Hi, our survey customers have outgrown their small camera planes. Please design a bigger one: a twin-motor fixed-wing FPV airplane that maps farmland and quarries with the customer's own camera. We'd sell about 2,000 a year. One person brings it in an estate car, so nothing longer than 1.5 m once it's apart, and span no more than 2.2 m. Wings and tail go on without tools. It's thrown by hand and lands on its belly in short grass, or comes down under a parachute that the customer packs and the pilot releases by radio.

Take-off mass is 6.5 kg at most. Cruise is 15 to 20 m/s. Customers already own six-cell 22.2 V packs: 22 Ah (90 x 200 x 64 mm, 2.6 kg) and a 16 Ah one of 1.9 kg. With the big pack and a 0.5 kg camera I want three hours, which means about 160 W on average. For shorter jobs it must lift a 1.2 kg camera. Cameras have a 1/4-20 tripod thread, a body up to 120 x 70 x 35 mm and a lens 20 to 60 mm long, and they look straight down behind something that keeps the dirt out. Allow for 4 g in turns and gusts, and 15 g on the camera when it lands hard or the canopy opens. People will pick it up by one wing, and it'll sit in the sun all day. It needn't fly in rain.

We're a bead-foam moulding shop. Our line only runs a dense grade, about 150 kg/m³, and we have no one to lay up composites, so plan on simple gluing and screwing.

# The design

**What 6.5 kg leaves**

I start with the mass, because our foam works against it. With ordinary bead foam of 40 kg/m³ I estimate 5.3 kg ready to fly with the 22 Ah pack and no camera. Our 150 kg/m³ grade adds about 0.7 kg even with thin walls, and folding propellers on long mounts add 0.03 kg. All pieces together come to 6.07 kg, before leads and glue. With the 0.5 kg camera that makes 6.57 kg. The heavy camera needs the smaller pack: 6.07 - 2.6 + 1.9 + 1.2 = 6.57 kg. Both cases are 0.07 kg over the limit, before leads, glue and the customer's parachute.

A solid wing is out. One panel encloses about 5.5 litres, or 0.83 kg of our foam. The panels are therefore hollow, with skins of 4 to 4.5 mm and 5 mm ribs, and a cover glued in from below. The fuselage wall is 5 to 8.5 mm, and goes up to 14 mm where it holds frames, sills and pegs.

**Wing, tail and motors**

A flying wing would save the tail, but packs and cameras change from job to job and it tolerates little shift of balance. A tailed layout lets the centre of gravity lie between 25 and 33% of the chord, 24 mm of travel here. The tailplane has 0.092 m² about 0.66 m behind the balance point, a tail volume of 0.36.

The span comes out at 1,934 mm and the area at 0.57 m². At 6.5 kg the wing needs a lift coefficient of 0.81 at 15 m/s and 0.46 at 20 m/s. It stalls near 12.4 m/s if it reaches 1.2. More span would slow the launch, but also add foam that I can't afford.

The motors sit ahead of the wing, 252 mm either side of the middle. Behind the wing, 0.38 kg of motors and controllers would move about 400 mm aft and shift the balance by 24 mm, the whole range. The wing position also leaves the nose to the FPV camera, the pitot tube and the air inlet. The 279 mm propellers pass the fuselage by about 35 mm.

The propellers fold, because rigid blades are too close to the ground in a belly landing. A folded blade reaches 119 mm back from its pivot. The motor mounts are 29 mm deep, which puts the pivots 124 mm ahead of the leading edge. With 9 mm mounts the tips would end 15 mm behind it, and strike the wing as they start.

Each 11 x 7 in propeller is driven directly. At 10,500 rpm, with a power coefficient of 0.045, it takes about 0.45 N m. The motor gives 0.35 N m lasting and 0.6 N m at its 38 A limit, so full throttle is for launch and climb. With a thrust coefficient of 0.10 the pair pulls about 45 N against 64 N of weight.

**A wing that comes off in the hand**

Bolted wings need tools, so the panels slide onto two carbon tubes that run through the fuselage. At 4 g the lift outboard of the joint is 111 N, acting 0.40 m out: 44 N m. The main tube, 16 x 14 mm, takes 82% by stiffness, which is 36,000 / 166 = 220 MPa. Carbon tube with mostly lengthwise fibres bears 500 MPa or more, but I want a proof load on the bought stock. Sleeves carry the load on into the foam, to x = 700 at the main spar. Outside that the foam works alone.

Moulded ASA ribs face each other at the joint. A grooved steel pin pushes a sprung acetal slider aside, and the slider drops into the groove. Lifting the airplane by one wing puts up to 64 N on about 3.6 mm² of slider, or 18 MPa. Acetal yields at about 60 MPa, and above 30 MPa when hot from the sun. The electrical connector mates in the same motion. Its socket floats 0.4 mm, so that the tubes carry the load and the contacts don't.

The tailplane halves slide onto a 6 mm tube and the fin drops in from above. Plywood tongues from all three overlap in the tail cone, and one thumb screw with a conical point passes through them.

**Controls**

Each surface has its own servo and a straight pushrod. The worst is the aileron: 0.0228 m² with a 66 mm mean chord. At 20 m/s and full throw, with a hinge coefficient of 0.3, it needs 0.11 N m. The 17 g servo gives 0.39 N m at the surface when stalled, and I count a third of that, 0.13 N m, as lasting. The elevators need far less and get 12 g servos.

**Camera and parachute**

The camera hangs below and between the wing tubes, about 80 mm behind the balance point. Tray, camera and belly door come out downward as one after four M3 screws. The camera's base lies against an upright slotted plate, so the lens looks down through a glass disc in the door.

At 15 g a 1.2 kg camera pulls with 177 N. Its axis is 35 mm from the plate, so the plate sees 6.2 N m. With the screw at the top of its slot, where the plate is narrow, 6 mm birch plywood is stressed to 38 MPa at most. In 3 mm it would be 153 MPa and break. The 6 mm sheet bears about 50 MPa along its face grain but only about 30 across, so the grain must run upright, which the model doesn't say yet. The tray and gussets are 6 mm too; most other frames are 3 mm.

The rear hatch is also the parachute's lid. A servo swings a hook off the latch's bolt, and a 7 N plunger throws the hatch up. The hook's jaw is concentric with the servo, so the bolt's pull can't turn it. The bridle goes round the main wing tube and through two webbing loops round the deck and a frame. At 15 g the whole airplane pulls with 956 N. Half of that in the middle of a 200 mm span puts 24 N m, or 144 MPa, into the tube.

**How it is made**

At 2,000 a year, aluminium steam-chest moulds pay for the foam pieces. They want up to 2° of draft and hollows that open one way. That is why the fuselage is split lengthwise, with its rooms and frame grooves open to the seam, and why the wing's bays open downward. Breather grooves under the spar cover and a vent in the upper skin keep the bays from swelling in the sun.

Ribs, grey plates and horns are injection moulded in ASA, which stands sunlight. The motor mounts and tail fitting carry more load and are glass-filled nylon. Frames and trays are laser-cut plywood. Motors, servos, latches, carbon tubes and all electronics but the power board are bought.

Assembly starts with the frames, deck, boards and tail leads in the left half. The right half closes over them, then tail fitting and ribs go on. Most of this is gluing and screwing, but the power board and power leads are soldered and the webbing loops are sewn shut: can your shop do that? For service, the front hatch opens over the battery and its plug, and the rear hatch over the power board and autopilot. Each motor comes off with four screws.

**Check against the brief**

- Span of at most 2.2 m: met, 1,934 mm. Longest piece of at most 1.5 m: met, the fuselage is 1,312 mm over pitot tube and knob.
- Wings and tail without tools: met. The camera tray does need a screwdriver.
- 6.5 kg: missed by at least 0.07 kg in either case, by leads and glue on top, and by the canopy's weight once one is packed, unless camera or battery is lighter by as much. To be weighed. The excess must come out of the foam. The wing panels and their covers hold 0.87 kg of it, and would save 0.64 kg at 40 kg/m³: may we buy them in, and load them anew?
- 1.2 kg camera: carried only with the 16 Ah pack, and then at least 0.07 kg over the limit. I estimate that this pack must then sit about 40 mm further forward, which leaves under 20 mm of crush foam if it is as long as the big one. Even then the balance lies near its rear limit. I must ask customers for the pack's size, and work out balance and crush foam from that.
- Three hours: missed in practice. 22.2 V x 22 Ah is 488 Wh, or 3.05 h at 160 W, down to a flat pack. With a fifth held back it is 2.4 h, and the 160 W itself must be flown. Keeping that fifth takes 160 x 3 / 0.8 = 600 Wh: would customers buy a lithium-ion pack of 2.6 kg for it, if one fits and gives 2 x 38 = 76 A for the launch?
- Cruise at 15 to 20 m/s: met on lift.
- 4 g: the tubes pass on paper, at 220 of 500 MPa; the foam tips are to be loaded.
- 15 g: the camera plate passes on paper only with upright grain; its tray, rails and foam seats are to be loaded. The parachute's release and whole load path are to be tested, and its bay holds only about a litre. If a canopy for 6.5 kg packs larger, the bay must grow.
- Hand launch: missed so far. 12.4 m/s is more than an arm gives, so the motors must make up the rest at once. Two bare propellers then run beside the thrower, so the autopilot holds them still until 0.2 s after a throw of at least 5 m/s. At that speed the tail, about 0.8 m behind the hand, has left it after 0.16 s. Without this lock I won't release it. The drop until 45 N brings flying speed, with these 0.2 s in it, must be worked out. It may cost larger propellers, which the motors' 0.6 N m allows, but which need still longer mounts to fold. The model has neither these nor the lighter wings and the lithium-ion pack that I ask about above.
- Belly landing: to be tested. Rigid upright blades would clear flat ground by only 10 mm, and even short grass is taller. The throttle is therefore closed about 10 m up, the speed controllers are set to brake, and the airstream folds the blades back. Folded by 75°, even upright blades clear the ground by about 98 mm. Rough grass may still cost a blade.
- Camera sizes and thread: met. The lens slot has 45 mm of travel for the 40 mm needed, and a 120 mm body passes the 132 mm belly opening.
- Dirt: not shown. Glass shuts the window, but the air inlet under the nose leads through to the camera bay and needs a filter.
- Lifting by one wing: the slider passes on paper; the glued joints are to be pulled.
- Sun: to be tested on a closed wing.

design.py (build123d, millimetres) builds the pieces and their assembly, and ends with product, the parts list, where each made piece names the folder of its shop programs. Its other words: bodies: what moves as one, the first standing still; joins: how the copies of a body hold; joints: a tree, each at 0 in the pose drawn; loops: pins that close a linkage; springs: their two ends; cables: drawn only; order: each copy with the way it comes from, and how far; show: about six seconds of the product at work; yearly: how many are made in a year; spec: the ratings, loads, sizes and flows of such a product; drives: what moves each axis; tools: tool points with their payload; balances: it walks, flies, swims or balances. Part 1 of 4:

FILE: design.py
import math
from functools import cache

from build123d import *

# x runs along the right wing, y toward the nose, z up from the belly.
# Wing and tailplane pieces have z = 0 in their chord planes.

# ---- Skin
# Fuselage rows: y, half width, bottom, top, height of the widest line, fullness above and below it (2 is an ellipse)
BODY = [
    (383, 11, 60, 84, 72, 2, 2),
    (375, 20, 48, 96, 72, 2, 2.1),
    (355, 32, 34, 115, 73, 2.1, 2.3),
    (320, 46, 22, 136, 75, 2.1, 2.5),
    (270, 59, 11, 159, 78, 2.2, 2.8),
    (200, 71, 4, 181, 83, 2.3, 3.1),
    (120, 80, 0, 199, 89, 2.4, 3.4),
    (20, 86, 0, 211, 95, 2.5, 3.5),
    (-100, 88, 0, 210, 98, 2.7, 3.5),
    (-250, 84, 0, 204, 102, 2.8, 3.5),
    (-390, 77, 8, 195, 105, 2.8, 3.3),
    (-500, 70, 21, 183, 105, 2.7, 3.1),
    (-600, 63, 34, 163, 102, 2.7, 3),
    (-700, 51, 49, 144, 98, 2.6, 2.9),
    (-820, 29, 68, 122, 96, 2.4, 2.5),
    (-875, 20, 74, 112, 93, 2.2, 2.2),
    (-899, 10, 77, 99, 88, 2, 2),
]
# Airfoil rows: place along the span, leading edge, trailing edge, share of the full thickness
TRAILING = 3  # thickness of every trailing edge
WING_Z, WING_THICK, WING_CAMBER = 150, 0.115, 0.035
WING = [(100, -10, -329, 1), (300, -12, -324, 1), (545, -14, -305, 1), (890, -17, -277, 1), (930, -18, -276, 0.97),
        (948, -22, -276, 0.8), (957, -31, -272, 0.62), (964, -48, -205, 0.48), (967, -64, -150, 0.4)]
SHOULDER = [(40, 34, -352, 1.1), (60, 22, -346, 1.1), (75, 6, -339, 1.08), (88, -6, -332, 1.03), WING[0]]
TAIL_Z, TAIL_THICK = 108, 0.1  # the height of the elevators' hinge
TAIL_SETTING = -3  # to the wing's chord: it cruises with the elevators within 2 degrees of neutral
TAIL = [(10, -684, -870, 1), (270, -736, -867, 1), (283, -740, -867, 0.85), (289, -747, -867, 0.55), (292, -760, -866, 0.2)]
FIN = [(120, -639, -876, 1), (370, -752, -871, 1), (384, -758, -870, 0.9), (391, -763, -862, 0.65), (394, -770, -835, 0.3)]
FIN_SEAT = 178
PEDESTAL = [(112, -560, -845, 2.3), (140, -575, -855, 1.6), (158, -612, -866, 1.25), (168, -648, -872, 1.08), (FIN_SEAT, -665, -875, 1)]
NACELLE_X, NACELLE_FRONT = 252, 32
NACELLE = [(38, 24, -24, 24, 0, 2, 2), (NACELLE_FRONT, 26, -26, 26, 0, 2, 2), (12, 32, -31, 30, 0, 2.1, 2.2), (-15, 35, -33, 31, 0, 2.1, 2.3),
           (-50, 30, -29, 28, 0, 2, 2.3), (-90, 19, -18, 22, 0, 2, 2), (-125, 6, -3, 10, 0, 2, 2)]
ROOT_X, BAND_X, BAND_END = 116, 141, -273  # the wing's joint, and the outer and rear edge of its grey band
SHOULDER_X = WING[0][0]
TAIL_ROOT = [(60, -695), (31, -823)]  # the tailplane's joint follows the taper of the fuselage
VENT_Y, VENT_D = -140, 14

# ---- Fits and walls
GLUE = 0.1  # bond line
PLAY = 0.2  # between pieces that are taken apart
FOAM_RIB, FOAM_DRAFT = 14, 2  # the fuselage's wall where it carries frames, sills and pegs
FOAM_WALLS = [(341, 5, 6), (120, 5, 8.5), (-78, 6, 8.5), (-250, 5.5, 8.5), (-397, 5, 5.5), (-500, 5, 5), (-749, 5, 5)]  # y, sides, belly
FOAM_BACK = 5
WALL, DRAFT = 1.5, 0.6  # injection mouldings
PLY = 3
FAR = 60  # beyond the skin of any wing or tail surface

# ---- Control surfaces
AILERON_X, AILERON_Y, AILERON_Z = (545, 890), -225, 10
AILERON_HINGES, AILERON_HORN = (650, 787), 675
ELEVATOR_X, ELEVATOR_Y = (32, 215), -823
ELEVATOR_HINGES, ELEVATOR_HORN = (75, 190), 145
RUDDER_Z, RUDDER_Y = (126, 370), -817
RUDDER_HINGES, RUDDER_HORN = (200, 340), 245
THROW, RUDDER_THROW = 20, 25
HINGE_GAP, END_GAP = 0.6, 2  # from the axis to the foam on either side, and at the ends of a surface
HINGE_LEG, HINGE_W, HINGE_T, KNUCKLE_R, KNUCKLE_W, HINGE_PIN = 15, 3.5, 2, 2, 5, 1
HORN_R, HORN_T, HORN_EYE = 20, 2, 3  # from the hinge to the pushrod; thickness; radius round the hole
HORN_FOOT_Y, HORN_FOOT_W, HORN_SEAT = (-26, -7), 20, -3
HORN_SCREWS, BACKPLATE, BACKPLATE_Z, SLEEVE_D, M2_HOLE = [(4.5, -19), (-4.5, -19)], (16, 8), 1, 4.4, 2.2  # on top of each aileron
ARM_R, LINK = 18, 60  # the servo's arm, and the distance from the servo's axis to the hinge
ROD_D, ROD_PITCH, ROD_L, ARM_ROOM = 2, 0.4, 34, 4.2  # M2 pushrod
CLEVIS, CLEVIS_SLOT, CLEVIS_PIN, PIN_HOLE = (4.6, 20, 4.4), 8, 1.55, 1.6  # the two pins leave a surface 0.3 degrees of play
SERVO_17 = dict(length=28, width=13, height=27, ears=39)
SERVO_12 = dict(length=23, width=12, height=23, ears=32)
SERVO_TOP, SERVO_COLLAR, SERVO_EAR_Z, SPLINE_D = -7, 3, -14, 4.8  # measured from the middle of the arm
PIVOT_D, PIVOT_L, PIVOT_T, PIVOT_BLADE = 4, 10, 2, (-16, -6)
BUSH_D, BUSH_X = 12, (15, 31)

# ---- Spars: carbon tubes, outside and inside diameter
MAIN_Y, MAIN_Z, MAIN_JOINER, MAIN_SLEEVE, MAIN_JOINER_L, MAIN_END = -100, 11, (16, 14), (18, 16.2), 700, 700
REAR_Y, REAR_Z, REAR_JOINER, REAR_SLEEVE, REAR_JOINER_L, REAR_END = -205, 8, (10, 8), (12, 10.2), 500, 450
SLEEVE_X, PLUG_L = ROOT_X + 1, 10
TAIL_TUBE, TAIL_SLEEVE = (6, 4), (8, 6.2)
TAIL_SPAR_Y, TAIL_JOINER_L, TAIL_SLEEVE_X, CENTRE_SLEEVE_L = -742, 396, (52, 198.5), 90
FIN_SPAR_Y, FIN_SPAR_Z = -716, (95, 250)
STIFFENER = [(68, -405, 102), (43, -700, 102)]

# ---- Inside the wing
COVER_Z = 2
COVER = [(BAND_X - 10, -25), (211, -25), (211, -42), (294, -42), (294, -25), (932, -26), (946, -55), (946, -207), (686, -207), (686, -143), (600, -143),
         (600, -207), (534, -207), (534, -269), (BAND_X - 10, -269)]
BAYS = [((146, 206), (-87, -30), 1), ((211, 295), (-87, -46), 1), ((300, 701), (-87, -30), 4), ((706, 927), (-97, -31), 2),  # rows of bays: x, y, count
        ((146, 451), (-195, -113), 3), ((456, 595), (-202, -113), 1), ((600, 701), (-138, -113), 1), ((706, 941), (-202, -102), 2),
        ((146, 451), (-264, -215), 2), ((456, 529), (-264, -207), 1)]
BAY_SKIN, BAY_RIB, VENT_FLOOR, VENT_BOSS = {1: 4.5, -1: 4}, 5, 23, (22, 18)  # upper and lower skin
BREATHERS = [((290, 830), (-60, -56)), ((590, 835), (-127, -123)), ((290, 460), (-242, -238)), ((488, 492), (-212, -197))]  # x, y: grooves across the ribs, so that no bay is airtight
BREATHER_DEPTH = 3  # they stay free of glue
AILERON_SOCKET_X, AILERON_SOCKET_Z = 620, 7
WIRE_WAY_Y, WIRE_WAY_ROOF, CROSSING_X = (-70, -48), 14, 172
ESC_BAY_W, ESC_BAY_END, ESC_ROOF, ESC, ESC_Y, ESC_PORT_Z = 36, -68, 12, (26, 58, 10), -17, 5.5
XT60, XT60_PLUG, MR60_PLUG, POWER_PLUG_IN = (16, 8, 16), (14, 6, 20), (18, 6, 20), 8

PLATE = 1.5
DSUB_Y, DSUB_Z, DSUB_PITCH, DSUB_FLANGE, DSUB_GAP = -58, 6, 33.3, (39.1, 12.5, 1), 6  # D-sub shell A, 7W2; the flanges stay 6.2 to 6.7 apart over the lock's play
FLOAT, FLOAT_BUSH_D, FLOAT_BUSH_H = 0.4, 3.9, 1.6  # the socket floats further than the joiners can move, so that they take the load
DSUB_WINDOW = (22, 12)
POST_D, PILOT, PILOT_DEPTH = 6, 2.2, 10  # for 2.9 tapping screws
LOCK_Y, LOCK_Z, LOCK_TRAVEL = -240, 5, 2.5
PIN_D, PIN_TIP_D, PIN_GROOVE_D, PIN_SHANK_D = 6, 2, 3.6, 5
PIN_SHOULDER_X, PIN_CONE, PIN_GROOVE, PIN_SHANK_L, PIN_RINGS = 118, (-15, -11.5), (-9.3, -4.9), 15, (4, 9)  # measured from the shoulder
PIN_RING = (2, 0.5)  # width and depth of the rings that key the glue
SLIDER_X, SLIDER_T, SLIDER_H, SLIDER_END, TAB_Y, TAB_TOP = 110.9, 3.8, 6, -270, (-268, -262), 17.5
LOCK_RIBS, GUIDE_RIBS, RIB_T = (-233, -283), (-247, -258), 1.2
LOCK_COVER_X, LOCK_COVER_T = 113, 2.8
SPRING_D, SPRING_WIRE, SPRING_FREE, SPRING_COILS = 3.6, 0.4, 16, 10

# ---- Drive
MOUNT_L, MOUNT_R, MOUNT_WALL, MOUNT_EYE, MOUNT_CIRCLE, BLADE_L, BLADE_H = 29, (26, 24), 2, 32, 41, 45, 16  # so long that folded propellers end ahead of the wing
CROSS_T, CROSS_ARM, CROSS_HUB, CROSS_BORE = 2, 8, 20, 9
MOTOR_D, MOTOR_H, MOTOR_BASE, MOTOR_HOLES, STATOR_D, STACK = 35, 40, 4.5, (19, 25), 28, 20  # outrunner 2820
SEAT_D, SEAT_Z, STUD_D, STUD_L = 15, 45, 6, 20
PROP_D, PROP_PITCH, HUB_D, HUB_L = 279, 178, 20, 10  # 11 x 7 in
YOKE_R, YOKE_EYE, YOKE_W, YOKE_PIN, FOLD = 21, (8, 6), 11, 3, 75  # from the axis to a blade's pivot; the eye's diameter and width; a few degrees further back the blades rest on the nacelle
BLADE = [(26, 5, 4.6), (33, 5.4, 4.4), (48, 23, 3.4), (65, 26, 2.8), (90, 24, 2.2), (115, 18, 1.6), (132, 11, 1.2), (PROP_D / 2, 4, 0.8)]  # radius, chord, thickness

# ---- Hatches and top plates
LEAN = 20  # the hatches' ends lean back, so that their fronts hook under the fuselage
SEAM = 0.3
FRONT_SILL, FRONT_HATCH_Y, RAMP = 120, 310, [(80, 120), (1, 181)]
REAR_SILL, REAR_HATCH_Y, REAR_PLUG_Z = 188, (-62, -390), 178
REAR_HATCH_PLAN = [(80, REAR_HATCH_Y[0]), (80, -150), (52, -300), (37, REAR_HATCH_Y[1])]
REAR_OPENING = [(48, -85), (48, -300), (26, REAR_HATCH_Y[1])]
LIP_X, LIP_Y, LIP_DEPTH = 46, (170, 200), 8
LATCH, LATCH_AXIS, BOLT_D, BOLT_OUT, LATCH_TRAVEL = (10, 27, 14), 10, 3, 9, 8  # case, and the bolt's depth under its top
FRONT_LATCH, REAR_LATCH, LATCH_TILT = (0, -4, 212), (0, -387.5, 196), 30  # the top of the case's rear end; its slant as it goes in
STRIKE_X, STRIKE_T, STRIKE_JAW, STRIKE_HUB, STRIKE_SWING = (-3, 7), 3, 4, (9, 4.3), 20  # the hook over the rear latch's bolt
RELEASE_AT, RELEASE_PLATE, SPLINE_TEETH, SPLINE_DEPTH = (0, -394, 160), (42, 20, 6), 20, 0.3  # its servo
BOLT_Z, EJECTOR_TOP = REAR_LATCH[2] - LATCH_AXIS, REAR_LATCH[2] - LATCH[2]
STRIKE_R = BOLT_Z + BOLT_D / 2 + GLUE - RELEASE_AT[2]
EJECTOR_Y, EJECTOR, EJECTOR_PIN, EJECTOR_FLANGE, EJECTOR_STROKE = -374, (10, 52), (6, 42), (13, 1.5), 20  # a sprung plunger throws the rear hatch off
CAP_H, CAP_CROWN, CAP_CORNER = 12, 2, 7
CAP_FLOOR, AERIAL_HOLE_Y = 7, -17  # foam under the front plate
FRONT_CAP, FRONT_CAP_AT, FRONT_CAP_TILT = (44, 48), (0, -34, 199.5), 0
REAR_CAP, REAR_CAP_AT, REAR_CAP_TILT = (45, 88), (0, -538, 164.5), 11.5
CAP_SCREWS, CAP_WELL_D, CAP_VENTS, CAP_VENT = [(15.5, 37), (-15.5, 37), (0, -37)], 4.6, [(11.5, -37), (-11.5, -37)], (11, 7)

# ---- Inside the fuselage
ROOM_Y = (345, -770)
CORINGS = [(94, (-41, -24), (149, 163)), (94, (-193, -114), (148, 168)), (94, (-275, -237), (152, 162)),  # depth, y, z: in the shoulder,
           (15, (-845, -800), (79, 90)), (6, (-705, -670), (135, 165))]  # the tail cone and the fin's pedestal
BATTERY_BAY = (110, (6, 212))
BATTERY, BATTERY_Y = (90, 200, 64), 55  # here it balances a camera of 0.5 kg; the block ahead of it is cut to suit other loads
BLOCK_W, BLOCK_H = 86, 46  # between battery and nose frame
STRAP_W, STRAP_T, STRAP_Y = 20, 1, (25, 125)
GRIP, GRIP_X, GRIP_Y = (12, 260, 1.5), 37, 75  # hook and loop tape under the battery
BEARER_Y, BEARER_T = (170, 75, -20), 10  # foam walls that carry the battery tray down to the belly
NOSE_FRAME_Y, FRONT_FRAME_Y, MID_FRAME_Y, REAR_FRAME_Y = 216, -78, -225, -397  # front faces
DECK_Z, BATTERY_TRAY_Z = 130, 36  # undersides
NOSE_FRAME = [(26, 13), (46, 24), (57, 45), (61, 80), (60, 106)]
FRONT_FRAME = [(42, 8), (65, 22), (77, 48), (80, 98), (77, 138), (67, 168), (50, 186)]
MID_FRAME = [(74, DECK_Z + PLY), (71, 155), (63, 170)]
REAR_FRAME = [(32, 17), (55, 33), (66, 60), (69, 105), (65, 143), (52, 172), (30, 186), (10, 188)]
DECK = [(78, FRONT_FRAME_Y - PLY), (75, -250), (67, REAR_FRAME_Y)]
BATTERY_TRAY = [(46, NOSE_FRAME_Y - PLY), (52, 150), (52, FRONT_FRAME_Y)]
TENON_X, TENON_W = 30, 20
PAD_T, BELLY_PAD, REAR_PAD = 2, (72, (-88, 100), 25), (40, (-290, -260), 10)  # width, ends, corner
LOOP_X, LOOP_W, LOOP_T, LOOP_SPAN, LOOP_H = 42, 10, 1.2, 19, 42
BELLY_PEGS, SPINE_PEGS, PEG_D, PEG_L = (270, *BEARER_Y, -290, -440, -580, -720), (-450, -620), 7, 6
BOARD_W, BOARD_ENDS, BOARD_T, BOARD_CORNER, BOARD_Y, SPACER_H = 76, (28, -66), 1.6, 3, -112, 3
BOARD_HOLES = [(x, y) for x in (-34, 34) for y in (-62, 24)]
SOCKET, SOCKET_PLUG, SOCKET_IN, INLET_Y, INLET_PITCH, INLET_HOLE, WIRE_HOLE = (21, 10, 18), (19, 8, 28), 9, 3, 10.9, 3.8, 3  # XT90
WING_PADS, AUTOPILOT_PORT, SIGNAL_PORT = {"red": (32, 10), "black": (34, 3)}, (0, -23), (0, -61.3)  # on the power board
OUTLET_Y, OUTLETS = -54.5, {"left wing": -28, "left elevator": -16.5, "release": -5.5, "rudder": 5.5, "right elevator": 16.5, "right wing": 28}
EXTENSION_AT, WING_LEAD_AT = (61, 58, 110), (46, -134)  # mouths of the battery's socket, under the front hatch, and of a wing lead's socket, on the deck
AUTOPILOT, AUTOPILOT_Y, PORT_PLUG, PORT_IN = (50, 42, 16), -202, (8.7, 4.2, 5.7), 3  # JST GH
PORTS = {name: (9.5 * (k % 5 - 2), AUTOPILOT_Y + 16 - 7 * (k // 5)) for k, name in enumerate((
    "camera", "left outputs", "supply", "right outputs", "radio", "airspeed", "video", "satellites", "arming", "shutter"))}
GPS, RECEIVER, RADIO_AERIAL, AIRSPEED, AIRSPEED_Z = (28, 28, 7), (18, 26, 6), (36, 10, 1), (20, 16, 6), 72
TRANSMITTER, TRANSMITTER_AT, TRANSMITTER_TILT, VIDEO_AERIAL, AERIAL_Y = (22, 36, 8), (0, -490, 20), -7, (5, 55), -8  # its fins lie in the airstream under the tail
FPV, FPV_Y, FPV_LENS = 19, (350, 368), 14
AIR_INLET_W, AIR_INLET_Y, AIR_INLET_Z = 28, 318, 36  # under the nose; the air leaves by the rear plate's vents
PITOT_D, PITOT_Y, PITOT_Z = 4, (328, 408), 48  # it adds 25 to the length
ARMING_D, ARMING_AT = 8, (79.7, -350, 104)  # on the right side, behind the wing

# ---- Camera bay: tray, camera and door come out through the belly as one
DOOR = [(46, -91), (66, -111), (66, -215), (46, -257)]
RAIL_Z, RAIL, RAIL_Y, RAIL_NUT = 22, (130, 25), (-93.5, -254.5), (32, 5)  # the nuts lie toward the bay's middle
LENS_Y, LENS_D, PANE = -170, 66, (72, 1.1)
CAMERA_PLATE_Y, CAMERA_PLATE, CAMERA_SLOT_Z, CAMERA_SCREW_D = -205, [(40, 0), (24, 66), (12, 86)], (55, 100), 6.35  # 1/4-20 (ISO 1222), square to the lens
STAND_T = 6  # tray, camera plate and gussets: they carry the camera through a landing and the parachute's opening
PAYLOAD_TRAY_Z, TRAY_HOLE = RAIL_Z - STAND_T, 3.4  # clears M3
CAMERA_PLATE_BACK = CAMERA_PLATE_Y - STAND_T
CAMERA_SCREW_L = STAND_T + 4.5  # ISO 1222: 4.5 in the camera
GUSSET_X, GUSSET, GUSSET_TAB = 19, (27, 62), 12
CAMERA_SCREW_Z, SHUTTER_AT = 72, (48, -248)

LOCK_ROD_Z, LOCK_ROD_D, LOCK_ROD_L, LOCK_ROD_PITCH = 97, 4, 133, 0.7
LOCK_POINT, LOCK_THREAD = 1.2, 18  # the point's cone draws the three tongues into line
TAIL_FRAME_Y, TAIL_FRAME, TAIL_FRAME_T = -775, (30, 30), 6
TONGUE_Y, FIN_TONGUE_Y = {1: -783, -1: -786.5}, -791  # front faces
TONGUE_END, TONGUE_H, TONGUE_EYE, TONGUE_HOLE, FIN_TONGUE_TOP = 100, 8, 5.5, 4.6, 330
TONGUE_DROP = LOCK_ROD_Z - TAIL_Z - (TONGUE_Y[-1] - ELEVATOR_Y) * math.tan(math.radians(TAIL_SETTING))
SERVO_PLUG, SERVO_SOCKET, PLUG_IN = (8, 3, 16), (10, 5, 14), 7
SOCKET_BED, SOCKET_FOOT, LEAD_WAY = 0.5, 4, (5, 3)  # a tail socket is glued by its foot, on a shoulder; its mouth can follow the tail's play
ELEVATOR_PLUG_Y, RUDDER_PLUG_Y, ELEVATOR_SOCKET_X, RUDDER_SOCKET_Z = ELEVATOR_Y + LINK, RUDDER_Y + LINK, 42, FIN_SEAT - 1
FITTING_Y, FITTING_R, FITTING_SPIGOT = (-872, -890), (13, 10.5), (8, 12)
KNOB_D, KNOB_L, KNOB_NECK_D, KNOB_NECK_L, KNOB_THREAD = 14, 14, 9, 5, 8


# ---------------------------------------------------------------- shapes that features are made of
def tan(degrees):
    return math.tan(math.radians(degrees))


def about(middle, size):
    return middle - size / 2, middle + size / 2


def both_sides(half):
    """A whole outline from its right half."""
    return [*half, *[(-u, v) for u, v in half[::-1]]]


def block(x, y, z):
    return Solid.make_box(*(max(r) - min(r) for r in (x, y, z)), Plane((min(x), min(y), min(z))))


def outline(points, r=0, grow=0):
    wire = Wire.make_polygon(points)
    wire = wire.offset_2d(grow, kind=Kind.INTERSECTION) if grow else wire
    return Face(wire).fillet_2d(r, wire.vertices()).outer_wire() if r else wire


def prism(points, plane, span, r=0, grow=0):
    """An outline on a plane, carried along that plane's normal from one end of span to the other."""
    return Solid.extrude(plane.offset(span[0]) * Face(outline(points, r, grow)), plane.z_dir * (span[1] - span[0]))


def drafted(u, v, narrow, wide, plane=Plane.XY, r=0, angle=FOAM_DRAFT):
    """A pocket or rib that measures u by v at the height narrow, and opens toward the height wide."""
    ends = []
    for at, g in ((narrow, 0), (wide, abs(wide - narrow) * tan(angle))):
        u0, u1, v0, v1 = min(u) - g, max(u) + g, min(v) - g, max(v) + g
        ends.append(plane.offset(at) * outline([(u0, v0), (u1, v0), (u1, v1), (u0, v1)], r and r + g))
    return Solid.make_loft(ends, ruled=True)


def post(at, d, narrow, wide, plane=Plane.XY, angle=DRAFT):
    """A boss or cored hole of diameter d at the height narrow, with draft toward the height wide."""
    foot = Plane(plane.from_local_coords((*at, narrow)), z_dir=plane.z_dir * (wide - narrow))
    return Solid.make_cone(d / 2, d / 2 + abs(wide - narrow) * tan(angle), abs(wide - narrow), foot)


def bore(d, start, end):
    way = Vector(end) - Vector(start)
    return Solid.make_cylinder(d / 2, way.length, Plane(start, z_dir=way))


def channel(y, z, d, span):
    """A round-topped groove along x, open below, for a tube of diameter d."""
    r = d / 2 + GLUE / 2
    left, right, mouth = (y - r, z), (y + r, z), r + FAR * tan(FOAM_DRAFT)
    wire = Wire([Edge.make_three_point_arc(left, (y, z + r), right), *Wire.make_polygon([right, (y + mouth, z - FAR), (y - mouth, z - FAR), left], close=False).edges()])
    return Solid.extrude(Plane.YZ.offset(span[0]) * Face(wire), Vector(span[1] - span[0], 0, 0))


def other_hand(shape):
    with BuildPart() as twin:
        add(shape.mirror(Plane.YZ))
    return twin.part


# ---------------------------------------------------------------- the skin
def between(rows, at):
    """The row at that place, on curves that pass through the given rows and never overshoot them."""
    rates = [[(v - u) / (b[0] - a[0]) for u, v in zip(a, b)] for a, b in zip(rows, rows[1:])]
    slopes = [rates[0], *([2 * p * q / (p + q) if p * q > 0 else 0 for p, q in zip(a, b)] for a, b in zip(rates, rates[1:])), rates[-1]]
    k = next((k for k in range(len(rates)) if (at - rows[k][0]) * (at - rows[k + 1][0]) <= 0), len(rates) - 1)
    h = rows[k + 1][0] - rows[k][0]
    t = (at - rows[k][0]) / h
    return tuple((1 + 2 * t) * (1 - t) ** 2 * a + t * (1 - t) ** 2 * h * p + t * t * (3 - 2 * t) * b + t * t * (t - 1) * h * q
                 for a, b, p, q in zip(rows[k], rows[k + 1], slopes[k], slopes[k + 1]))


def resampled(rows, count, crowd=None, span=None):
    """Rows for a loft, crowded toward "both" ends or toward the "tip", where the shape turns fastest."""
    start, end = span or (rows[0][0], rows[-1][0])
    share = {"both": lambda t: (1 - math.cos(math.pi * t)) / 2, "tip": lambda t: 1 - (1 - t) ** 2.5, None: lambda t: t}[crowd]
    return [between(rows, start + (end - start) * share(k / (count - 1))) for k in range(count)]


def oval(y, half, bottom, top, widest, full_above, full_below, x=0):
    """A section across the fuselage or a nacelle."""
    edges = []
    for rise, n in ((top - widest, full_above), (bottom - widest, full_below)):
        turns = [k * math.pi / 12 for k in range(13)]
        radii = [(abs(math.cos(t)) ** n + abs(math.sin(t)) ** n) ** (-1 / n) for t in turns]
        points = [(x + half * r * math.cos(t), y, widest + rise * r * math.sin(t)) for t, r in zip(turns, radii)]
        edges.append(Edge.make_spline(points, [(0, 0, way * rise * math.pi / 12) for way in (1, -1)], parameters=list(range(13)), scale=False))
    return Wire(edges)


def foil_point(row, thick, camber, root):
    """y and height of a NACA four-digit section with a blunt trailing edge. root is the square root of the share of the chord, negative on the lower skin."""
    _, lead, trail, share = row
    s = root * root
    half = 5 * thick * (0.2969 * abs(root) - 0.126 * s - 0.3516 * s ** 2 + 0.2843 * s ** 3 - 0.1036 * s ** 4)
    line = camber * (1 - ((s - 0.4) / (0.4 if s < 0.4 else 0.6)) ** 2)
    side = math.copysign(1, root)
    return Vector(lead + s * (trail - lead), share * (lead - trail) * (line + side * half) + side * s * TRAILING / 2)


def foil(row, thick, camber=0.0, upright=False, inset=0.0, end=None):
    """The airfoil of one row; upright for the fin. inset moves it inward, end cuts it short at that y."""
    last = math.sqrt((row[1] - (row[2] if end is None else end) - inset) / (row[1] - row[2]))
    points = []
    for k in range(-12, 13):
        before, here, after = (foil_point(row, thick, camber, -last * k / 12 + step) for step in (0.001, 0, -0.001))
        here += (after - before).normalized().rotate(Axis.Z, -90) * inset
        points.append((here.Y, here.X, row[0]) if upright else (row[0], here.X, here.Y))
    return Wire([Edge.make_spline(points, parameters=list(range(25))), Edge.make_line(points[-1], points[0])])


def skin_height(y, side, x=ROOT_X):
    """The upper (1) or lower (-1) skin of the wing."""
    row = between(WING, x)
    return foil_point(row, WING_THICK, WING_CAMBER, side * math.sqrt((row[1] - y) / (row[1] - row[2]))).Y


def root_loft(mouth, floor, inset, way=1, end=None):
    """The wing's root section less inset, carried from x = mouth to x = floor with outside (1) or inside (-1) draft."""
    _, *section = between(WING, ROOT_X)
    lean = abs(floor - mouth) * tan(DRAFT) * way
    return Solid.make_loft([foil((x, *section), WING_THICK, WING_CAMBER, inset=i, end=end) for x, i in ((mouth, inset), (floor, inset + lean))], ruled=True)


@cache
def body_skin():
    return Solid.make_loft([oval(*row) for row in resampled(BODY, 34, "both")])


@cache
def body_room(wide=False):
    """What lies inside the fuselage's ribs, or (wide) inside its wall."""
    rows = []
    for row in resampled(BODY, 18, span=(FOAM_WALLS[0][0], FOAM_WALLS[-1][0]) if wide else ROOM_Y):
        side, belly, back = (*between(FOAM_WALLS, row[0])[1:], FOAM_BACK) if wide else (FOAM_RIB,) * 3
        slant = [math.hypot(1, b - a) for a, b in zip(row, between(BODY, row[0] + 1))]
        rows.append((row[0], row[1] - side * slant[1], row[2] + belly * slant[2], row[3] - back * slant[3], *row[4:]))
    return Solid.make_loft([oval(*row) for row in rows])


@cache
def wing_skin():
    return Solid.make_loft([foil(row, WING_THICK, WING_CAMBER) for row in resampled(WING, 22, "tip")])


@cache
def tail_skin():
    return Solid.make_loft([foil(row, TAIL_THICK) for row in resampled(TAIL, 14, "tip")])


@cache
def fin_skin():
    return Solid.make_loft([foil(row, TAIL_THICK, upright=True) for row in resampled(FIN, 14, "tip")])


# ---------------------------------------------------------------- hinge lines
ON_WING, ON_TAIL = Pos(Z=WING_Z), Pos(0, ELEVATOR_Y, TAIL_Z) * Rot(X=TAIL_SETTING) * Pos(Y=-ELEVATOR_Y)


# A hinge frame has x along the hinge, y forward, and z away from the horn.
def aileron_frame(x):
    return Plane((x, AILERON_Y, AILERON_Z))


def elevator_frame(x):
    return Plane((x, ELEVATOR_Y, 0))


def rudder_frame(z):
    return Plane((0, RUDDER_Y, z), x_dir=(0, 0, 1), z_dir=(-1, 0, 0))


def surface_nose(throw):
    """All behind a hinge line, with the bevels that let the surface swing."""
    bevel = -HINGE_GAP - FAR * tan(throw + 2)
    return [(-HINGE_GAP, 0), (bevel, FAR), (-3 * FAR, FAR), (-3 * FAR, -FAR), (bevel, -FAR)]


def surface_cut(frame, span, throw):
    return frame.location * prism(surface_nose(throw), Plane.YZ, span)


def hinge_slots(frame, way, mouth):
    """Seats for a hinge's leg and knuckle, ahead of the axis (way 1) or behind it, open above (mouth 1) or below."""
    leg = drafted(about(0, HINGE_W + GLUE), (-way, way * (HINGE_LEG + 0.5)), -mouth * HINGE_T / 2, mouth * FAR / 3, frame)
    knuckle = drafted(about(0, KNUCKLE_W + 1), about(0, 2 * KNUCKLE_R + 2), -mouth * (KNUCKLE_R + 0.5), mouth * FAR / 3, frame)
    return [leg, knuckle]


def horn_seat(frame):
    return drafted(about(0, HORN_FOOT_W + PLAY), (HORN_FOOT_Y[0] - PLAY, 0), HORN_SEAT, -FAR / 3, frame)


def servo_pocket(frame, length, width, height, ears):
    """Room for a servo on its side, its ears and the swing of its arm."""
    middle, roof = LINK + (width - length) / 2, ARM_R - HORN_R + width / 2
    case = about(middle, length + 2 * PLAY)
    ear, arm = about(middle, ears + 1), about(LINK, ARM_R + 2)
    x0, x1, x2, x3, x4 = SERVO_TOP - height - PLAY, SERVO_EAR_Z - 0.5, SERVO_EAR_Z + 2.5, SERVO_TOP + PLAY, ARM_ROOM
    points = [(x0, case[0]), (x1, case[0]), (x1, ear[0]), (x2, ear[0]), (x2, case[0]), (x3, case[0]), (x3, arm[0]), (x4, arm[0]),
              (x4, arm[1]), (x3, arm[1]), (x3, case[1]), (x2, case[1]), (x2, ear[1]), (x1, ear[1]), (x1, case[1]), (x0, case[1])]
    return prism(points, frame, (roof, -FAR))


def plug_seat(frame):
    """Seat of a tail plug whose socket ends at the frame's origin, open below; its end backs the plug."""
    return drafted((0, SERVO_PLUG[2] - PLUG_IN), about(0, SERVO_PLUG[0] + GLUE), SERVO_PLUG[1] / 2, -FAR / 3, frame)


# ---------------------------------------------------------------- fuselage
def lean_back(y, z, to=240):
    return y - (to - z) * tan(LEAN), to


def front_hatch_side():
    return [lean_back(FRONT_HATCH_Y, FRONT_SILL), (FRONT_HATCH_Y, FRONT_SILL), *RAMP, lean_back(*RAMP[-1])]


def rear_hatch_room(grow=0):
    """All above the rear hatch's sill; its walls lean like its ends."""
    sill = Plane.XY.offset(REAR_SILL) * Face(outline(both_sides(REAR_HATCH_PLAN), grow=grow))
    return Solid.extrude(sill, Vector(0, -tan(LEAN), 1) * FAR)


def rear_plug(grow, low, high):
    """The rear hatch's plug, or the opening that takes it; its tapered end leans like the hatch's."""
    ends = []
    for z in (low, high):
        shift = (REAR_SILL - z) * tan(LEAN)
        half = [(x + grow, y + (grow if k == 0 else shift - grow)) for k, (x, y) in enumerate(REAR_OPENING)]
        ends.append(Plane.XY.offset(z) * outline(both_sides(half)))
    return Solid.make_loft(ends, ruled=True)


def cap_frame(at, tilt):
    return Plane(Location(at, (tilt, 0, 0)))


def tail_root(side, gap=0.0):
    """All that lies outboard (1) or inboard (-1) of the tailplane's joint."""
    (x0, y0), (x1, y1) = TAIL_ROOT
    edge = [(x0 + (y - y0) * (x1 - x0) / (y1 - y0) + gap, y) for y in (-650, -880)]
    return prism([*edge, *[(side * 400, y) for _, y in edge[::-1]]], Plane.XY, (-FAR, FAR))


@cache
def fuselage_skin():
    """The right half without its hollows: pod, wing shoulder, fin pedestal and tail stub, less the front hatch."""
    shoulder = Solid.make_loft([foil(row, WING_THICK, WING_CAMBER) for row in resampled(SHOULDER, 7)])
    pedestal = Solid.make_loft([foil(row, TAIL_THICK, upright=True) for row in resampled(PEDESTAL, 7)])
    with BuildPart() as half:
        add(body_skin())
        add(pedestal - block((-FAR, FAR), (RUDDER_Y + HINGE_GAP, -900), (0, 200)))
        add(block((0, -200), (400, -950), (-10, 250)), mode=Mode.SUBTRACT)
        add(Pos(Z=WING_Z) * shoulder)
        add(ON_TAIL * (tail_skin() - tail_root(1) - block((0, 100), (ELEVATOR_Y + BUSH_D / 2 + 1, -900), (-FAR, FAR))))
        add(prism(front_hatch_side(), Plane.YZ, (-10, 150)), mode=Mode.SUBTRACT)
        add(block((-10, 100), (400, -400), (-10, PAD_T)), mode=Mode.SUBTRACT)  # flat for the belly pad
        add(block((-10, FAR), (FITTING_Y[0], -950), (LOCK_ROD_Z - 5, 150)), mode=Mode.SUBTRACT)  # step for the tail fitting
    return half.part


def fuselage_ribs():
    """Where a half keeps its full wall: behind frames, deck, stiffener, sills and pegs."""
    out, bed = (-200, 200), PLY + 8
    frames = ((NOSE_FRAME_Y, (-10, NOSE_FRAME[-1][1] + 4)), (FRONT_FRAME_Y, (-10, 250)), (MID_FRAME_Y, (DECK_Z, 250)), (REAR_FRAME_Y, (-10, 250)))
    return [
        *[block(out, about(y - PLY / 2, bed), z) for y, z in frames],
        block(out, (DECK[0][1], DECK[-1][1]), about(DECK_Z + PLY / 2, bed)),
        block(out, (REAR_FRAME_Y, STIFFENER[1][1] - 6), about(STIFFENER[0][2], TAIL_TUBE[0] + 8)),
        block(out, (BATTERY_BAY[1][0] - 2, REAR_FRAME_Y), (REAR_PLUG_Z + 2, 250)),
        *[block(out, about(y, 2 * PEG_D), (-10, between(BODY, y)[2] + FOAM_RIB + 3)) for y in BELLY_PEGS if y not in BEARER_Y],
        *[block(out, about(y, 2 * PEG_D), (between(BODY, y)[3] - FOAM_RIB - 3, 250)) for y in SPINE_PEGS],
    ]


def fuselage_pads():
    """Foam that stands into the room. Each pad runs out to the wall, so that the core leaves no steel behind it."""
    out = (-200, 200)
    x, y, z = EXTENSION_AT
    return [
        cap_frame(FRONT_CAP_AT, FRONT_CAP_TILT).location * block(out, about(0, FRONT_CAP[1] + 16), (-CAP_FLOOR, FAR)),
        cap_frame(REAR_CAP_AT, REAR_CAP_TILT).location * block(out, about(0, REAR_CAP[1] + 10), (-PLY - FOAM_BACK, FAR)),
        cap_frame(TRANSMITTER_AT, TRANSMITTER_TILT).location * block(out, about(0, TRANSMITTER[1] + 10), (-10, TRANSMITTER[2] + 4)),
        block((BATTERY_BAY[0] / 2 - 2, 200), (LIP_Y[0] - 4, LIP_Y[1] + 4), (FRONT_SILL - LIP_DEPTH - 1, FRONT_SILL + 1)),  # the front hatch's lips bear on it
        block((x + SOCKET[1] / 2, 200), (y, y - SOCKET[2]), about(z, SOCKET[0])),  # for the battery's socket
        *[block(out, about(at, BEARER_T), (-10, BATTERY_TRAY_Z)) for at in BEARER_Y],
        *[block(out, about(at, RAIL[1]), (-10, RAIL_Z)) for at in RAIL_Y],
    ]


@cache
def fuselage_hollows():
    """Every room, groove and seat of a half. All open toward the seam, so that one core forms them."""
    front_cap, rear_cap = cap_frame(FRONT_CAP_AT, FRONT_CAP_TILT), cap_frame(REAR_CAP_AT, REAR_CAP_TILT)
    transmitter, pads = cap_frame(TRANSMITTER_AT, TRANSMITTER_TILT), fuselage_pads()
    bay_w, bay_y = BATTERY_BAY
    across = lambda d, y, z, x: bore(d, (-5, y, z), (x, y, z))
    rooms = [
        body_room() - pads,
        *((body_room(True) & block((-5, 200), (400, -950), (-10, 250))) - pads - fuselage_ribs()).solids(),
        drafted(bay_y, (BATTERY_TRAY_Z + 1, 200), bay_w / 2, -5, Plane.YZ, angle=0.5),
        rear_plug(0, 160, 200),
        rear_hatch_room(),
        drafted(about(DSUB_Y, DSUB_WINDOW[0]), about(WING_Z + DSUB_Z, DSUB_WINDOW[1]), SHOULDER_X + 5, -5, Plane.YZ, r=4, angle=0.5),  # wires to the wing
        prism(both_sides(DOOR), Plane.XY, (-5, 2 * PAYLOAD_TRAY_Z)),
        drafted((AIR_INLET_Y, 400), (0, AIR_INLET_Z), AIR_INLET_W / 2, -5, Plane.YZ),
        *[drafted(y, z, x, -5, Plane.YZ, r=3, angle=0.5) for x, y, z in CORINGS],
    ]
    frames = ((NOSE_FRAME, NOSE_FRAME_Y), (FRONT_FRAME, FRONT_FRAME_Y), (MID_FRAME, MID_FRAME_Y), (REAR_FRAME, REAR_FRAME_Y))
    grooves = [
        *[prism(both_sides(half), Plane.XZ, (-y - GLUE, PLY - y + GLUE), grow=GLUE) for half, y in frames],
        *[prism(both_sides(half), Plane.XY, (z, z + PLY + GLUE), grow=GLUE) for half, z in ((DECK, DECK_Z), (BATTERY_TRAY, BATTERY_TRAY_Z))],
        *[block(about(0, RAIL[0] + PLAY), about(y, RAIL[1] + PLAY), (RAIL_Z, RAIL_Z + PLY + GLUE)) for y in RAIL_Y],
        stiffener_groove(),
        across(MAIN_JOINER[0] + 2 * PLAY, MAIN_Y, WING_Z + MAIN_Z, SHOULDER_X + 5),
        across(REAR_JOINER[0] + 2 * PLAY, REAR_Y, WING_Z + REAR_Z, SHOULDER_X + 5),
    ]
    strike_top = RELEASE_AT[2] + STRIKE_R + STRIKE_JAW
    swing = STRIKE_X[1] + (STRIKE_R + STRIKE_JAW) * tan(STRIKE_SWING)
    seats = [
        front_cap.location * block(about(0, FRONT_CAP[0] + PLAY), (-FRONT_CAP[1] / 2 - GLUE, FAR), (0, FAR)),
        front_cap.location * bore(6, (0, AERIAL_HOLE_Y, -12), (0, AERIAL_HOLE_Y, 2)),
        prism(both_sides([(REAR_CAP[0] / 2 + GLUE, s * (REAR_CAP[1] / 2 + GLUE)) for s in (1, -1)]), rear_cap, (-PLY, FAR), r=CAP_CORNER),
        rear_cap.location * block(about(0, REAR_CAP[0] - 7), about(0, REAR_CAP[1] - 7), (-12, 0)),  # the cooling air's way out
        transmitter.location * block(about(0, TRANSMITTER[0] + PLAY), about(0, TRANSMITTER[1] + PLAY), (-5, TRANSMITTER[2])),
        transmitter.location * block(about(0, TRANSMITTER[0] - 10), about(0, TRANSMITTER[1] - 10), (0, 20)),  # its aerial and lead
        block(about(0, 2 * STRIKE_X[1] + 1), (REAR_HATCH_Y[1] + 10, REAR_FRAME_Y - GLUE), (RELEASE_AT[2], 205)),
        block(about(0, 2 * swing), (REAR_HATCH_Y[1] + 10, REAR_FRAME_Y - GLUE), (RELEASE_AT[2], strike_top)),
        block(about(0, BOLT_D + 2), (REAR_FRAME_Y + 1, REAR_FRAME_Y - 5), (BOLT_Z - BOLT_D, 205)),  # the bolt rises through it once the hook has let go
        block(about(0, FPV + GLUE), (ROOM_Y[0] - 5, FPV_Y[1]), about(BODY[0][4], FPV + GLUE)),
        bore(FPV_LENS + 1, (0, FPV_Y[0], BODY[0][4]), (0, 390, BODY[0][4])),
        bore(PITOT_D + GLUE, *[(0, y, PITOT_Z) for y in PITOT_Y]),
    ]
    fitting = Plane((0, 0, LOCK_ROD_Z), z_dir=(0, 1, 0))
    tail = [
        ON_TAIL * across(TAIL_SLEEVE[0] + GLUE, TAIL_SPAR_Y, 0, FAR),
        bore(TAIL_SLEEVE[0] + GLUE, (0, FIN_SPAR_Y, FIN_SEAT - CENTRE_SLEEVE_L), (0, FIN_SPAR_Y, FIN_SEAT + 5)),
        ON_TAIL * block((-5, ELEVATOR_SOCKET_X), about(ELEVATOR_PLUG_Y, LEAD_WAY[0]), about(0, LEAD_WAY[1])),
        *[block(about(0, SERVO_SOCKET[1] + gap), about(RUDDER_PLUG_Y, SERVO_SOCKET[0] + gap), (RUDDER_SOCKET_Z - SERVO_SOCKET[2] + up, FIN_SEAT + 5))
          for gap, up in ((GLUE, 0), (2 * SOCKET_BED, SOCKET_FOOT))],
        block(about(0, LEAD_WAY[1]), about(RUDDER_PLUG_Y, LEAD_WAY[0]), (TAIL_Z, FIN_SEAT)),
        block(about(0, TAIL_FRAME[0] + GLUE), (TAIL_FRAME_Y + GLUE, TAIL_FRAME_Y - TAIL_FRAME_T), about(LOCK_ROD_Z, TAIL_FRAME[1] + GLUE)),
        bore(17, (0, ROOM_Y[1] + 5, LOCK_ROD_Z), (0, TAIL_FRAME_Y - 1, LOCK_ROD_Z)),  # round the tee nut
        ON_TAIL * block(about(0, 2 * TONGUE_EYE + 1), (TONGUE_Y[1] + PLAY, FIN_TONGUE_Y), (TONGUE_DROP - TONGUE_EYE - 0.3, TONGUE_H / 2 + PLAY)),
        block(about(0, 2 * TONGUE_EYE + PLAY), (FIN_TONGUE_Y + GLUE, FIN_TONGUE_Y - PLY - GLUE), (LOCK_ROD_Z - TONGUE_EYE - PLAY, FIN_SEAT + 5)),
        bore(LOCK_ROD_D + 1, (0, TAIL_FRAME_Y - 2, LOCK_ROD_Z), (0, FITTING_Y[0] - 1, LOCK_ROD_Z)),
        post((0, 0), FITTING_SPIGOT[0] + PLAY, FITTING_Y[0] + FITTING_SPIGOT[1] + 1, FITTING_Y[0] - 1, fitting),
        bore(2 * FITTING_R[0] + PLAY, (0, FITTING_Y[0], LOCK_ROD_Z), (0, -910, LOCK_ROD_Z)),
    ]
    return rooms + grooves + seats + tail


def stiffener_groove():
    start, end = (Vector(p) for p in STIFFENER)
    r = TAIL_TUBE[0] / 2 + GLUE / 2
    way = (end - start).normalized()
    ends = [(p.X + r * -way.Y, p.Y + r * way.X) for p in (start - way, end + way)]
    return prism([*ends, (20, ends[1][1]), (20, ends[0][1])], Plane.XY, about(start.Z, 2 * r))


def tongue_slot(side):
    return ON_TAIL * block((-5, FAR), (TONGUE_Y[side] + GLUE, TONGUE_Y[side] - PLY - GLUE), (TONGUE_DROP - TONGUE_EYE - PLAY, TONGUE_H / 2 + GLUE))


def outer_seats():
    """Seats of the pivot bush and of an elevator's socket, which open away from the seam."""
    sockets = [drafted(*[about(middle, size + gap) for middle, size in zip((ELEVATOR_PLUG_Y, 0), SERVO_SOCKET)], ELEVATOR_SOCKET_X - SERVO_SOCKET[2] + out, FAR, Plane.YZ, angle=0.5)
               for gap, out in ((GLUE, 0), (2 * SOCKET_BED, SOCKET_FOOT))]
    return [post((ELEVATOR_Y, TAIL_Z), BUSH_D + GLUE, BUSH_X[0], FAR, Plane.YZ), ON_TAIL * (sockets[0] + sockets[1])]


def pegs(grow, way):
    """The pegs on the left half's seam (way -1), or their sockets in the right half."""
    places = [(y, between(BODY, y)[2] + FOAM_RIB / 2 + 1) for y in BELLY_PEGS] + [(y, between(BODY, y)[3] - FOAM_RIB / 2) for y in SPINE_PEGS]
    return [post(at, PEG_D - 1 + grow, way * (PEG_L + 2 * grow), -way, Plane.YZ, angle=4) for at in places]


@cache
def fuselage_shell():
    with BuildPart() as shell:
        add(fuselage_skin())
        for hollow in fuselage_hollows():
            add(hollow, mode=Mode.SUBTRACT)
        add(outer_seats(), mode=Mode.SUBTRACT)
    return shell.part


@cache
def make_right_fuselage_half():
    with BuildPart() as half:
        add(fuselage_shell())
        add([tongue_slot(1), *pegs(PLAY, 1)], mode=Mode.SUBTRACT)
        add(post(ARMING_AT[1:], ARMING_D + GLUE, ARMING_AT[0] + 2, FAR, Plane.YZ), mode=Mode.SUBTRACT)
    return half.part


@cache
def make_left_fuselage_half():
    with BuildPart() as half:
        add(fuselage_shell())
        add(tongue_slot(-1), mode=Mode.SUBTRACT)
        add(pegs(0, -1))
    return other_hand(half.part)


def latch_seat(at):
    return Pos(at) * drafted(about(0, LATCH[0] + GLUE), (-10, LATCH[1] + GLUE), -LATCH[2], 10)


def hatch_cut(side):
    """A hatch's side view with the seam's gap at both ends; it lies on its sill."""
    return prism([(y + (-SEAM if k < 2 else SEAM), z) for k, (y, z) in enumerate(side)], Plane.YZ, (-150, 150))


@cache
def front_hatch_blank():
    with BuildPart() as hatch:
        add(body_skin())
        add(hatch_cut(front_hatch_side()), mode=Mode.INTERSECT)
        add(latch_seat(FRONT_LATCH), mode=Mode.SUBTRACT)
        for side in (1, -1):  # lips that centre it in the opening
            add(drafted((side * (LIP_X + 1), side * (BATTERY_BAY[0] / 2 - 0.5)), LIP_Y, FRONT_SILL - LIP_DEPTH, FRONT_SILL + 1, r=3))
    return hatch.part


def front_hatch_hollow():
    over_lips = [block((side * (LIP_X - 1), side * 200), (LIP_Y[0] - 2, LIP_Y[1] + 2), (0, 250)) for side in (1, -1)]
    under_latch = drafted(about(0, LATCH[0] + 8), (-20, FRONT_LATCH[1] + LATCH[1] + 3), RAMP[1][1] - 25, 220)
    return (body_room(True) & drafted(about(0, 200), (10, 298), 220, FRONT_SILL - 5)) - [*over_lips, under_latch]


@cache
def make_front_hatch():
    with BuildPart() as hatch:
        add(front_hatch_blank())
        add(front_hatch_hollow(), mode=Mode.SUBTRACT)
    return hatch.part


@cache
def rear_hatch_blank():
    with BuildPart() as hatch:
        add(body_skin())
        add(rear_hatch_room(-SEAM), mode=Mode.INTERSECT)
        add(rear_plug(-SEAM - 0.2, REAR_PLUG_Z, REAR_SILL))
        add(latch_seat(REAR_LATCH), mode=Mode.SUBTRACT)
    return hatch.part


def rear_hatch_hollows():
    room = (body_room(True) & rear_plug(-6, REAR_PLUG_Z - 3, 220)) - block((-FAR, FAR), (REAR_LATCH[1] + LATCH[1] + 10, -500), (0, 250))
    rear, front = about(EJECTOR_Y, EJECTOR_PIN[0] + 2)
    ejector = drafted(about(0, EJECTOR_PIN[0] + 2), (rear, front + EJECTOR_STROKE * tan(LEAN)), EJECTOR_TOP, REAR_PLUG_Z - 3, r=3)  # the plunger slides on the latch's case
    return [room, ejector]


@cache
def make_rear_hatch():
    with BuildPart() as hatch:
        add(rear_hatch_blank())
        add(rear_hatch_hollows(), mode=Mode.SUBTRACT)
    return hatch.part


def tray_screws():
    return [(s * RAIL_NUT[0], y + inward * RAIL_NUT[1]) for y, inward in zip(RAIL_Y, (-1, 1)) for s in (1, -1)]


@cache
def camera_door_blank():
    """The belly under the payload tray. The window's rim slopes at 45 degrees, so that it rides over the ground."""
    edge = [Plane.XY.offset(z) * outline(both_sides(DOOR), grow=-gap) for z, gap in ((PAYLOAD_TRAY_Z, SEAM), (PAD_T, 2 * SEAM))]
    seat = PAYLOAD_TRAY_Z - PANE[1]
    with BuildPart() as door:
        add(body_skin())
        add(Solid.make_loft(edge, ruled=True), mode=Mode.INTERSECT)
        add(post((0, LENS_Y), LENS_D, seat - 2, 0, angle=45), mode=Mode.SUBTRACT)
        add([post(at, 8, PAYLOAD_TRAY_Z, 0, angle=FOAM_DRAFT) for at in tray_screws()], mode=Mode.SUBTRACT)
    return door.part


def camera_door_pockets():
    seat, floor = PAYLOAD_TRAY_Z - PANE[1], PAD_T + 6
    window = [bore(d, (0, LENS_Y, z), (0, LENS_Y, FAR)) for d, z in ((PANE[0] + 2 * PLAY, seat), (LENS_D, seat - 2))]
    return [*window, *[drafted(about(0, 44), y, floor, PAYLOAD_TRAY_Z + 1, r=5) for y in ((-97, -120), (-220, -251))]]


@cache
def make_camera_door():
    with BuildPart() as door:
        add(camera_door_blank())
        add(camera_door_pockets(), mode=Mode.SUBTRACT)
    return door.part


def skid(width, ends, corner):  # EVA
    with BuildPart() as pad:
        with BuildSketch():
            with Locations((0, sum(ends) / 2)):
                RectangleRounded(width, ends[1] - ends[0], corner)
        extrude(amount=PAD_T)
    return pad.part


def make_belly_pad():
    return skid(*BELLY_PAD)


def make_rear_pad():
    return skid(*REAR_PAD)

# ---------------------------------------------------------------- wing
@cache
def wing_blank():
    """The right panel with its nacelle, cut back for the root rib, the motor mount and the aileron."""
    high = (-FAR, FAR)
    with BuildPart() as wing:
        add(wing_skin())
        add(Solid.make_loft([oval(*row, x=NACELLE_X) for row in resampled(NACELLE, 12)]))
        add(block((0, 400), (NACELLE_FRONT, 100), high), mode=Mode.SUBTRACT)
        add(prism([(0, 0), (BAND_X, 0), (BAND_X, BAND_END - GLUE), (ROOT_X + PLAY, BAND_END - GLUE), (ROOT_X + PLAY, -400), (0, -400)], Plane.XY, high), mode=Mode.SUBTRACT)
        add(block((AILERON_X[0] - END_GAP, AILERON_X[1] + END_GAP), (AILERON_Y + HINGE_GAP, -400), high), mode=Mode.SUBTRACT)
    return wing.part


def bay(x, y, side):
    """A hollow under the upper (1) or over the lower (-1) skin, open toward the cover's glued face."""
    mouth, ends = COVER_Z - 3 * side, []
    for at, inward in zip(x, (1, -1)):
        roof = [(v, skin_height(v, side, at) - side * BAY_SKIN[side]) for v in (y[0] + (y[1] - y[0]) * k / 4 for k in range(5))]
        lean = lambda z: abs(z - mouth) * tan(FOAM_DRAFT)
        points = [(at + inward * lean(z), v + lean(z) * (1 - k / 2), z) for k, (v, z) in enumerate(roof)]
        ends.append(Wire([Edge.make_spline(points), *Wire.make_polygon([points[-1], (at, y[1], mouth), (at, y[0], mouth), points[0]], close=False).edges()]))
    return Solid.make_loft(ends, ruled=True)


def bays(side):
    """The cover has none behind the rear spar, where it is no thicker than a skin."""
    found = []
    for (x0, x1), y, count in BAYS if side > 0 else BAYS[:-2]:
        pitch = (x1 - x0 + BAY_RIB) / count
        found += [bay((x0 + k * pitch, x0 + (k + 1) * pitch - BAY_RIB), y if side > 0 else (max(y[0], -192), y[1]), side) for k in range(count)]
    return found


def wing_top_pockets():
    vent = [bore(d, (NACELLE_X, VENT_Y, floor), (NACELLE_X, VENT_Y, FAR)) for d, floor in ((VENT_D, VENT_FLOOR), (VENT_D / 2, VENT_BOSS[1] - 2))]
    return [*vent, *[slot for x in AILERON_HINGES for slot in hinge_slots(aileron_frame(x), 1, 1)]]


def wing_under_pockets():
    servo, lead_y = aileron_frame(AILERON_HORN), AILERON_Y + LINK
    vent_boss = bore(VENT_BOSS[0], (NACELLE_X, VENT_Y, VENT_BOSS[1]), (NACELLE_X, VENT_Y, FAR))
    return [
        prism(COVER, Plane.XY, (COVER_Z, -FAR), r=6, grow=GLUE),
        channel(MAIN_Y, MAIN_Z, MAIN_SLEEVE[0], (BAND_X - 5, MAIN_END + GLUE)),
        channel(REAR_Y, REAR_Z, REAR_SLEEVE[0], (BAND_X - 5, REAR_END + GLUE)),
        *[hollow - vent_boss for hollow in bays(1)],
        *[drafted(x, y, COVER_Z + BREATHER_DEPTH, 0) for x, y in BREATHERS],
        drafted((BAND_X - 5, NACELLE_X + ESC_BAY_W / 2 - 2), WIRE_WAY_Y, WIRE_WAY_ROOF, 0, r=4),
        drafted((CROSSING_X, AILERON_HORN - 20), about(lead_y, 6), COVER_Z + 7, -FAR / 3),  # the servo's lead
        drafted((AILERON_SOCKET_X - SERVO_SOCKET[2] - GLUE, AILERON_HORN - 20), about(lead_y, SERVO_SOCKET[0] + GLUE), AILERON_SOCKET_Z + SERVO_SOCKET[1] / 2, -FAR / 3),  # and its plug
        drafted(about(NACELLE_X, ESC_BAY_W), (ESC_BAY_END, NACELLE_FRONT + 10), ESC_ROOF, -FAR, r=3, angle=0.5),
        servo_pocket(servo, **SERVO_17),
    ]


@cache
def make_right_wing():
    with BuildPart() as wing:
        add(wing_blank())
        for pocket in wing_top_pockets() + wing_under_pockets():
            add(pocket, mode=Mode.SUBTRACT)
    return wing.part


def make_left_wing():
    return other_hand(make_right_wing())


@cache
def spar_cover_blank():
    return wing_blank() & prism(COVER, Plane.XY, (COVER_Z, -FAR), r=6)


@cache
def make_right_spar_cover():
    with BuildPart() as cover:
        add(spar_cover_blank())
        add(spar_cover_pockets(), mode=Mode.SUBTRACT)
    return cover.part


def spar_cover_pockets():
    """The bays' floors, a notch that lays the speed controller's plug open, and a groove that takes the aileron's lead under the main spar."""
    notch = drafted(about(NACELLE_X, ESC_BAY_W), (ESC_BAY_END, 0), -FAR, COVER_Z + 5, r=3, angle=0.5)
    return [*bays(-1), notch, drafted(about(CROSSING_X, 8), about(MAIN_Y, 60), COVER_Z - 4, COVER_Z + 5, r=3)]


def make_left_spar_cover():
    return other_hand(make_right_spar_cover())


@cache
def aileron_blank():
    return wing_skin() & surface_cut(aileron_frame(0), AILERON_X, THROW)


def aileron_top_pockets():
    frame = aileron_frame(AILERON_HORN)
    backplate = drafted(about(0, BACKPLATE[0] + PLAY), about(HORN_SCREWS[0][1], BACKPLATE[1] + PLAY), BACKPLATE_Z, FAR / 3, frame, r=3)
    sleeves = [post(at, SLEEVE_D + PLAY, HORN_SEAT, BACKPLATE_Z + 1, frame, FOAM_DRAFT) for at in HORN_SCREWS]
    return [backplate, *sleeves, *[slot for x in AILERON_HINGES for slot in hinge_slots(aileron_frame(x), -1, 1)]]


@cache
def make_right_aileron():
    with BuildPart() as aileron:
        add(aileron_blank())
        for pocket in (*aileron_top_pockets(), horn_seat(aileron_frame(AILERON_HORN))):
            add(pocket, mode=Mode.SUBTRACT)
    return aileron.part


def make_left_aileron():
    return other_hand(make_right_aileron())


# ---------------------------------------------------------------- tail
@cache
def tailplane_blank():
    with BuildPart() as half:
        add(tail_skin())
        add(tail_root(-1, PLAY), mode=Mode.SUBTRACT)
        add(block((0, ELEVATOR_X[1] + END_GAP + 1), (ELEVATOR_Y + HINGE_GAP, -900), (-FAR, FAR)), mode=Mode.SUBTRACT)
    return half.part


def tailplane_pockets(side):
    return [
        channel(TAIL_SPAR_Y, 0, TAIL_SLEEVE[0], (30, TAIL_SLEEVE_X[1] + GLUE)),
        drafted((20, TONGUE_END + GLUE), (TONGUE_Y[side] + GLUE / 2, TONGUE_Y[side] - PLY - GLUE / 2), TONGUE_H / 2, -FAR / 3, angle=1),
        servo_pocket(elevator_frame(ELEVATOR_HORN), **SERVO_12),
        plug_seat(Plane((ELEVATOR_SOCKET_X, ELEVATOR_PLUG_Y, 0))),
        drafted((ELEVATOR_SOCKET_X + 8, ELEVATOR_HORN - 20), about(ELEVATOR_PLUG_Y, 4), 2, -FAR / 3),  # the servo's lead
        *[slot for x in ELEVATOR_HINGES for slot in hinge_slots(elevator_frame(x), 1, -1)],
    ]


@cache
def tailplane(side):
    with BuildPart() as half:
        add(tailplane_blank())
        for pocket in tailplane_pockets(side):
            add(pocket, mode=Mode.SUBTRACT)
    return half.part


def make_right_tailplane():
    return tailplane(1)


def make_left_tailplane():
    return other_hand(tailplane(-1))


@cache
def elevator_blank():
    return tail_skin() & surface_cut(elevator_frame(0), (ELEVATOR_X[0] + PIVOT_T, ELEVATOR_X[1]), THROW)


def elevator_pockets():
    blade = drafted((-5, PIVOT_T + PIVOT_L + 1), (PIVOT_BLADE[0] - PLAY, PIVOT_BLADE[1] + PLAY), 1, -FAR / 3, elevator_frame(ELEVATOR_X[0]))
    return [blade, horn_seat(elevator_frame(ELEVATOR_HORN)), *[slot for x in ELEVATOR_HINGES for slot in hinge_slots(elevator_frame(x), -1, -1)]]


@cache
def make_right_elevator():
    with BuildPart() as elevator:
        add(elevator_blank())
        for pocket in elevator_pockets():
            add(pocket, mode=Mode.SUBTRACT)
    return elevator.part


def make_left_elevator():
    return other_hand(make_right_elevator())


@cache
def fin_blank():
    with BuildPart() as fin:
        add(fin_skin())
        add(block((-FAR, FAR), (-600, -900), (0, FIN_SEAT)), mode=Mode.SUBTRACT)
        add(block((-FAR, FAR), (RUDDER_Y + HINGE_GAP, -900), (0, RUDDER_Z[1] + END_GAP)), mode=Mode.SUBTRACT)
    return fin.part
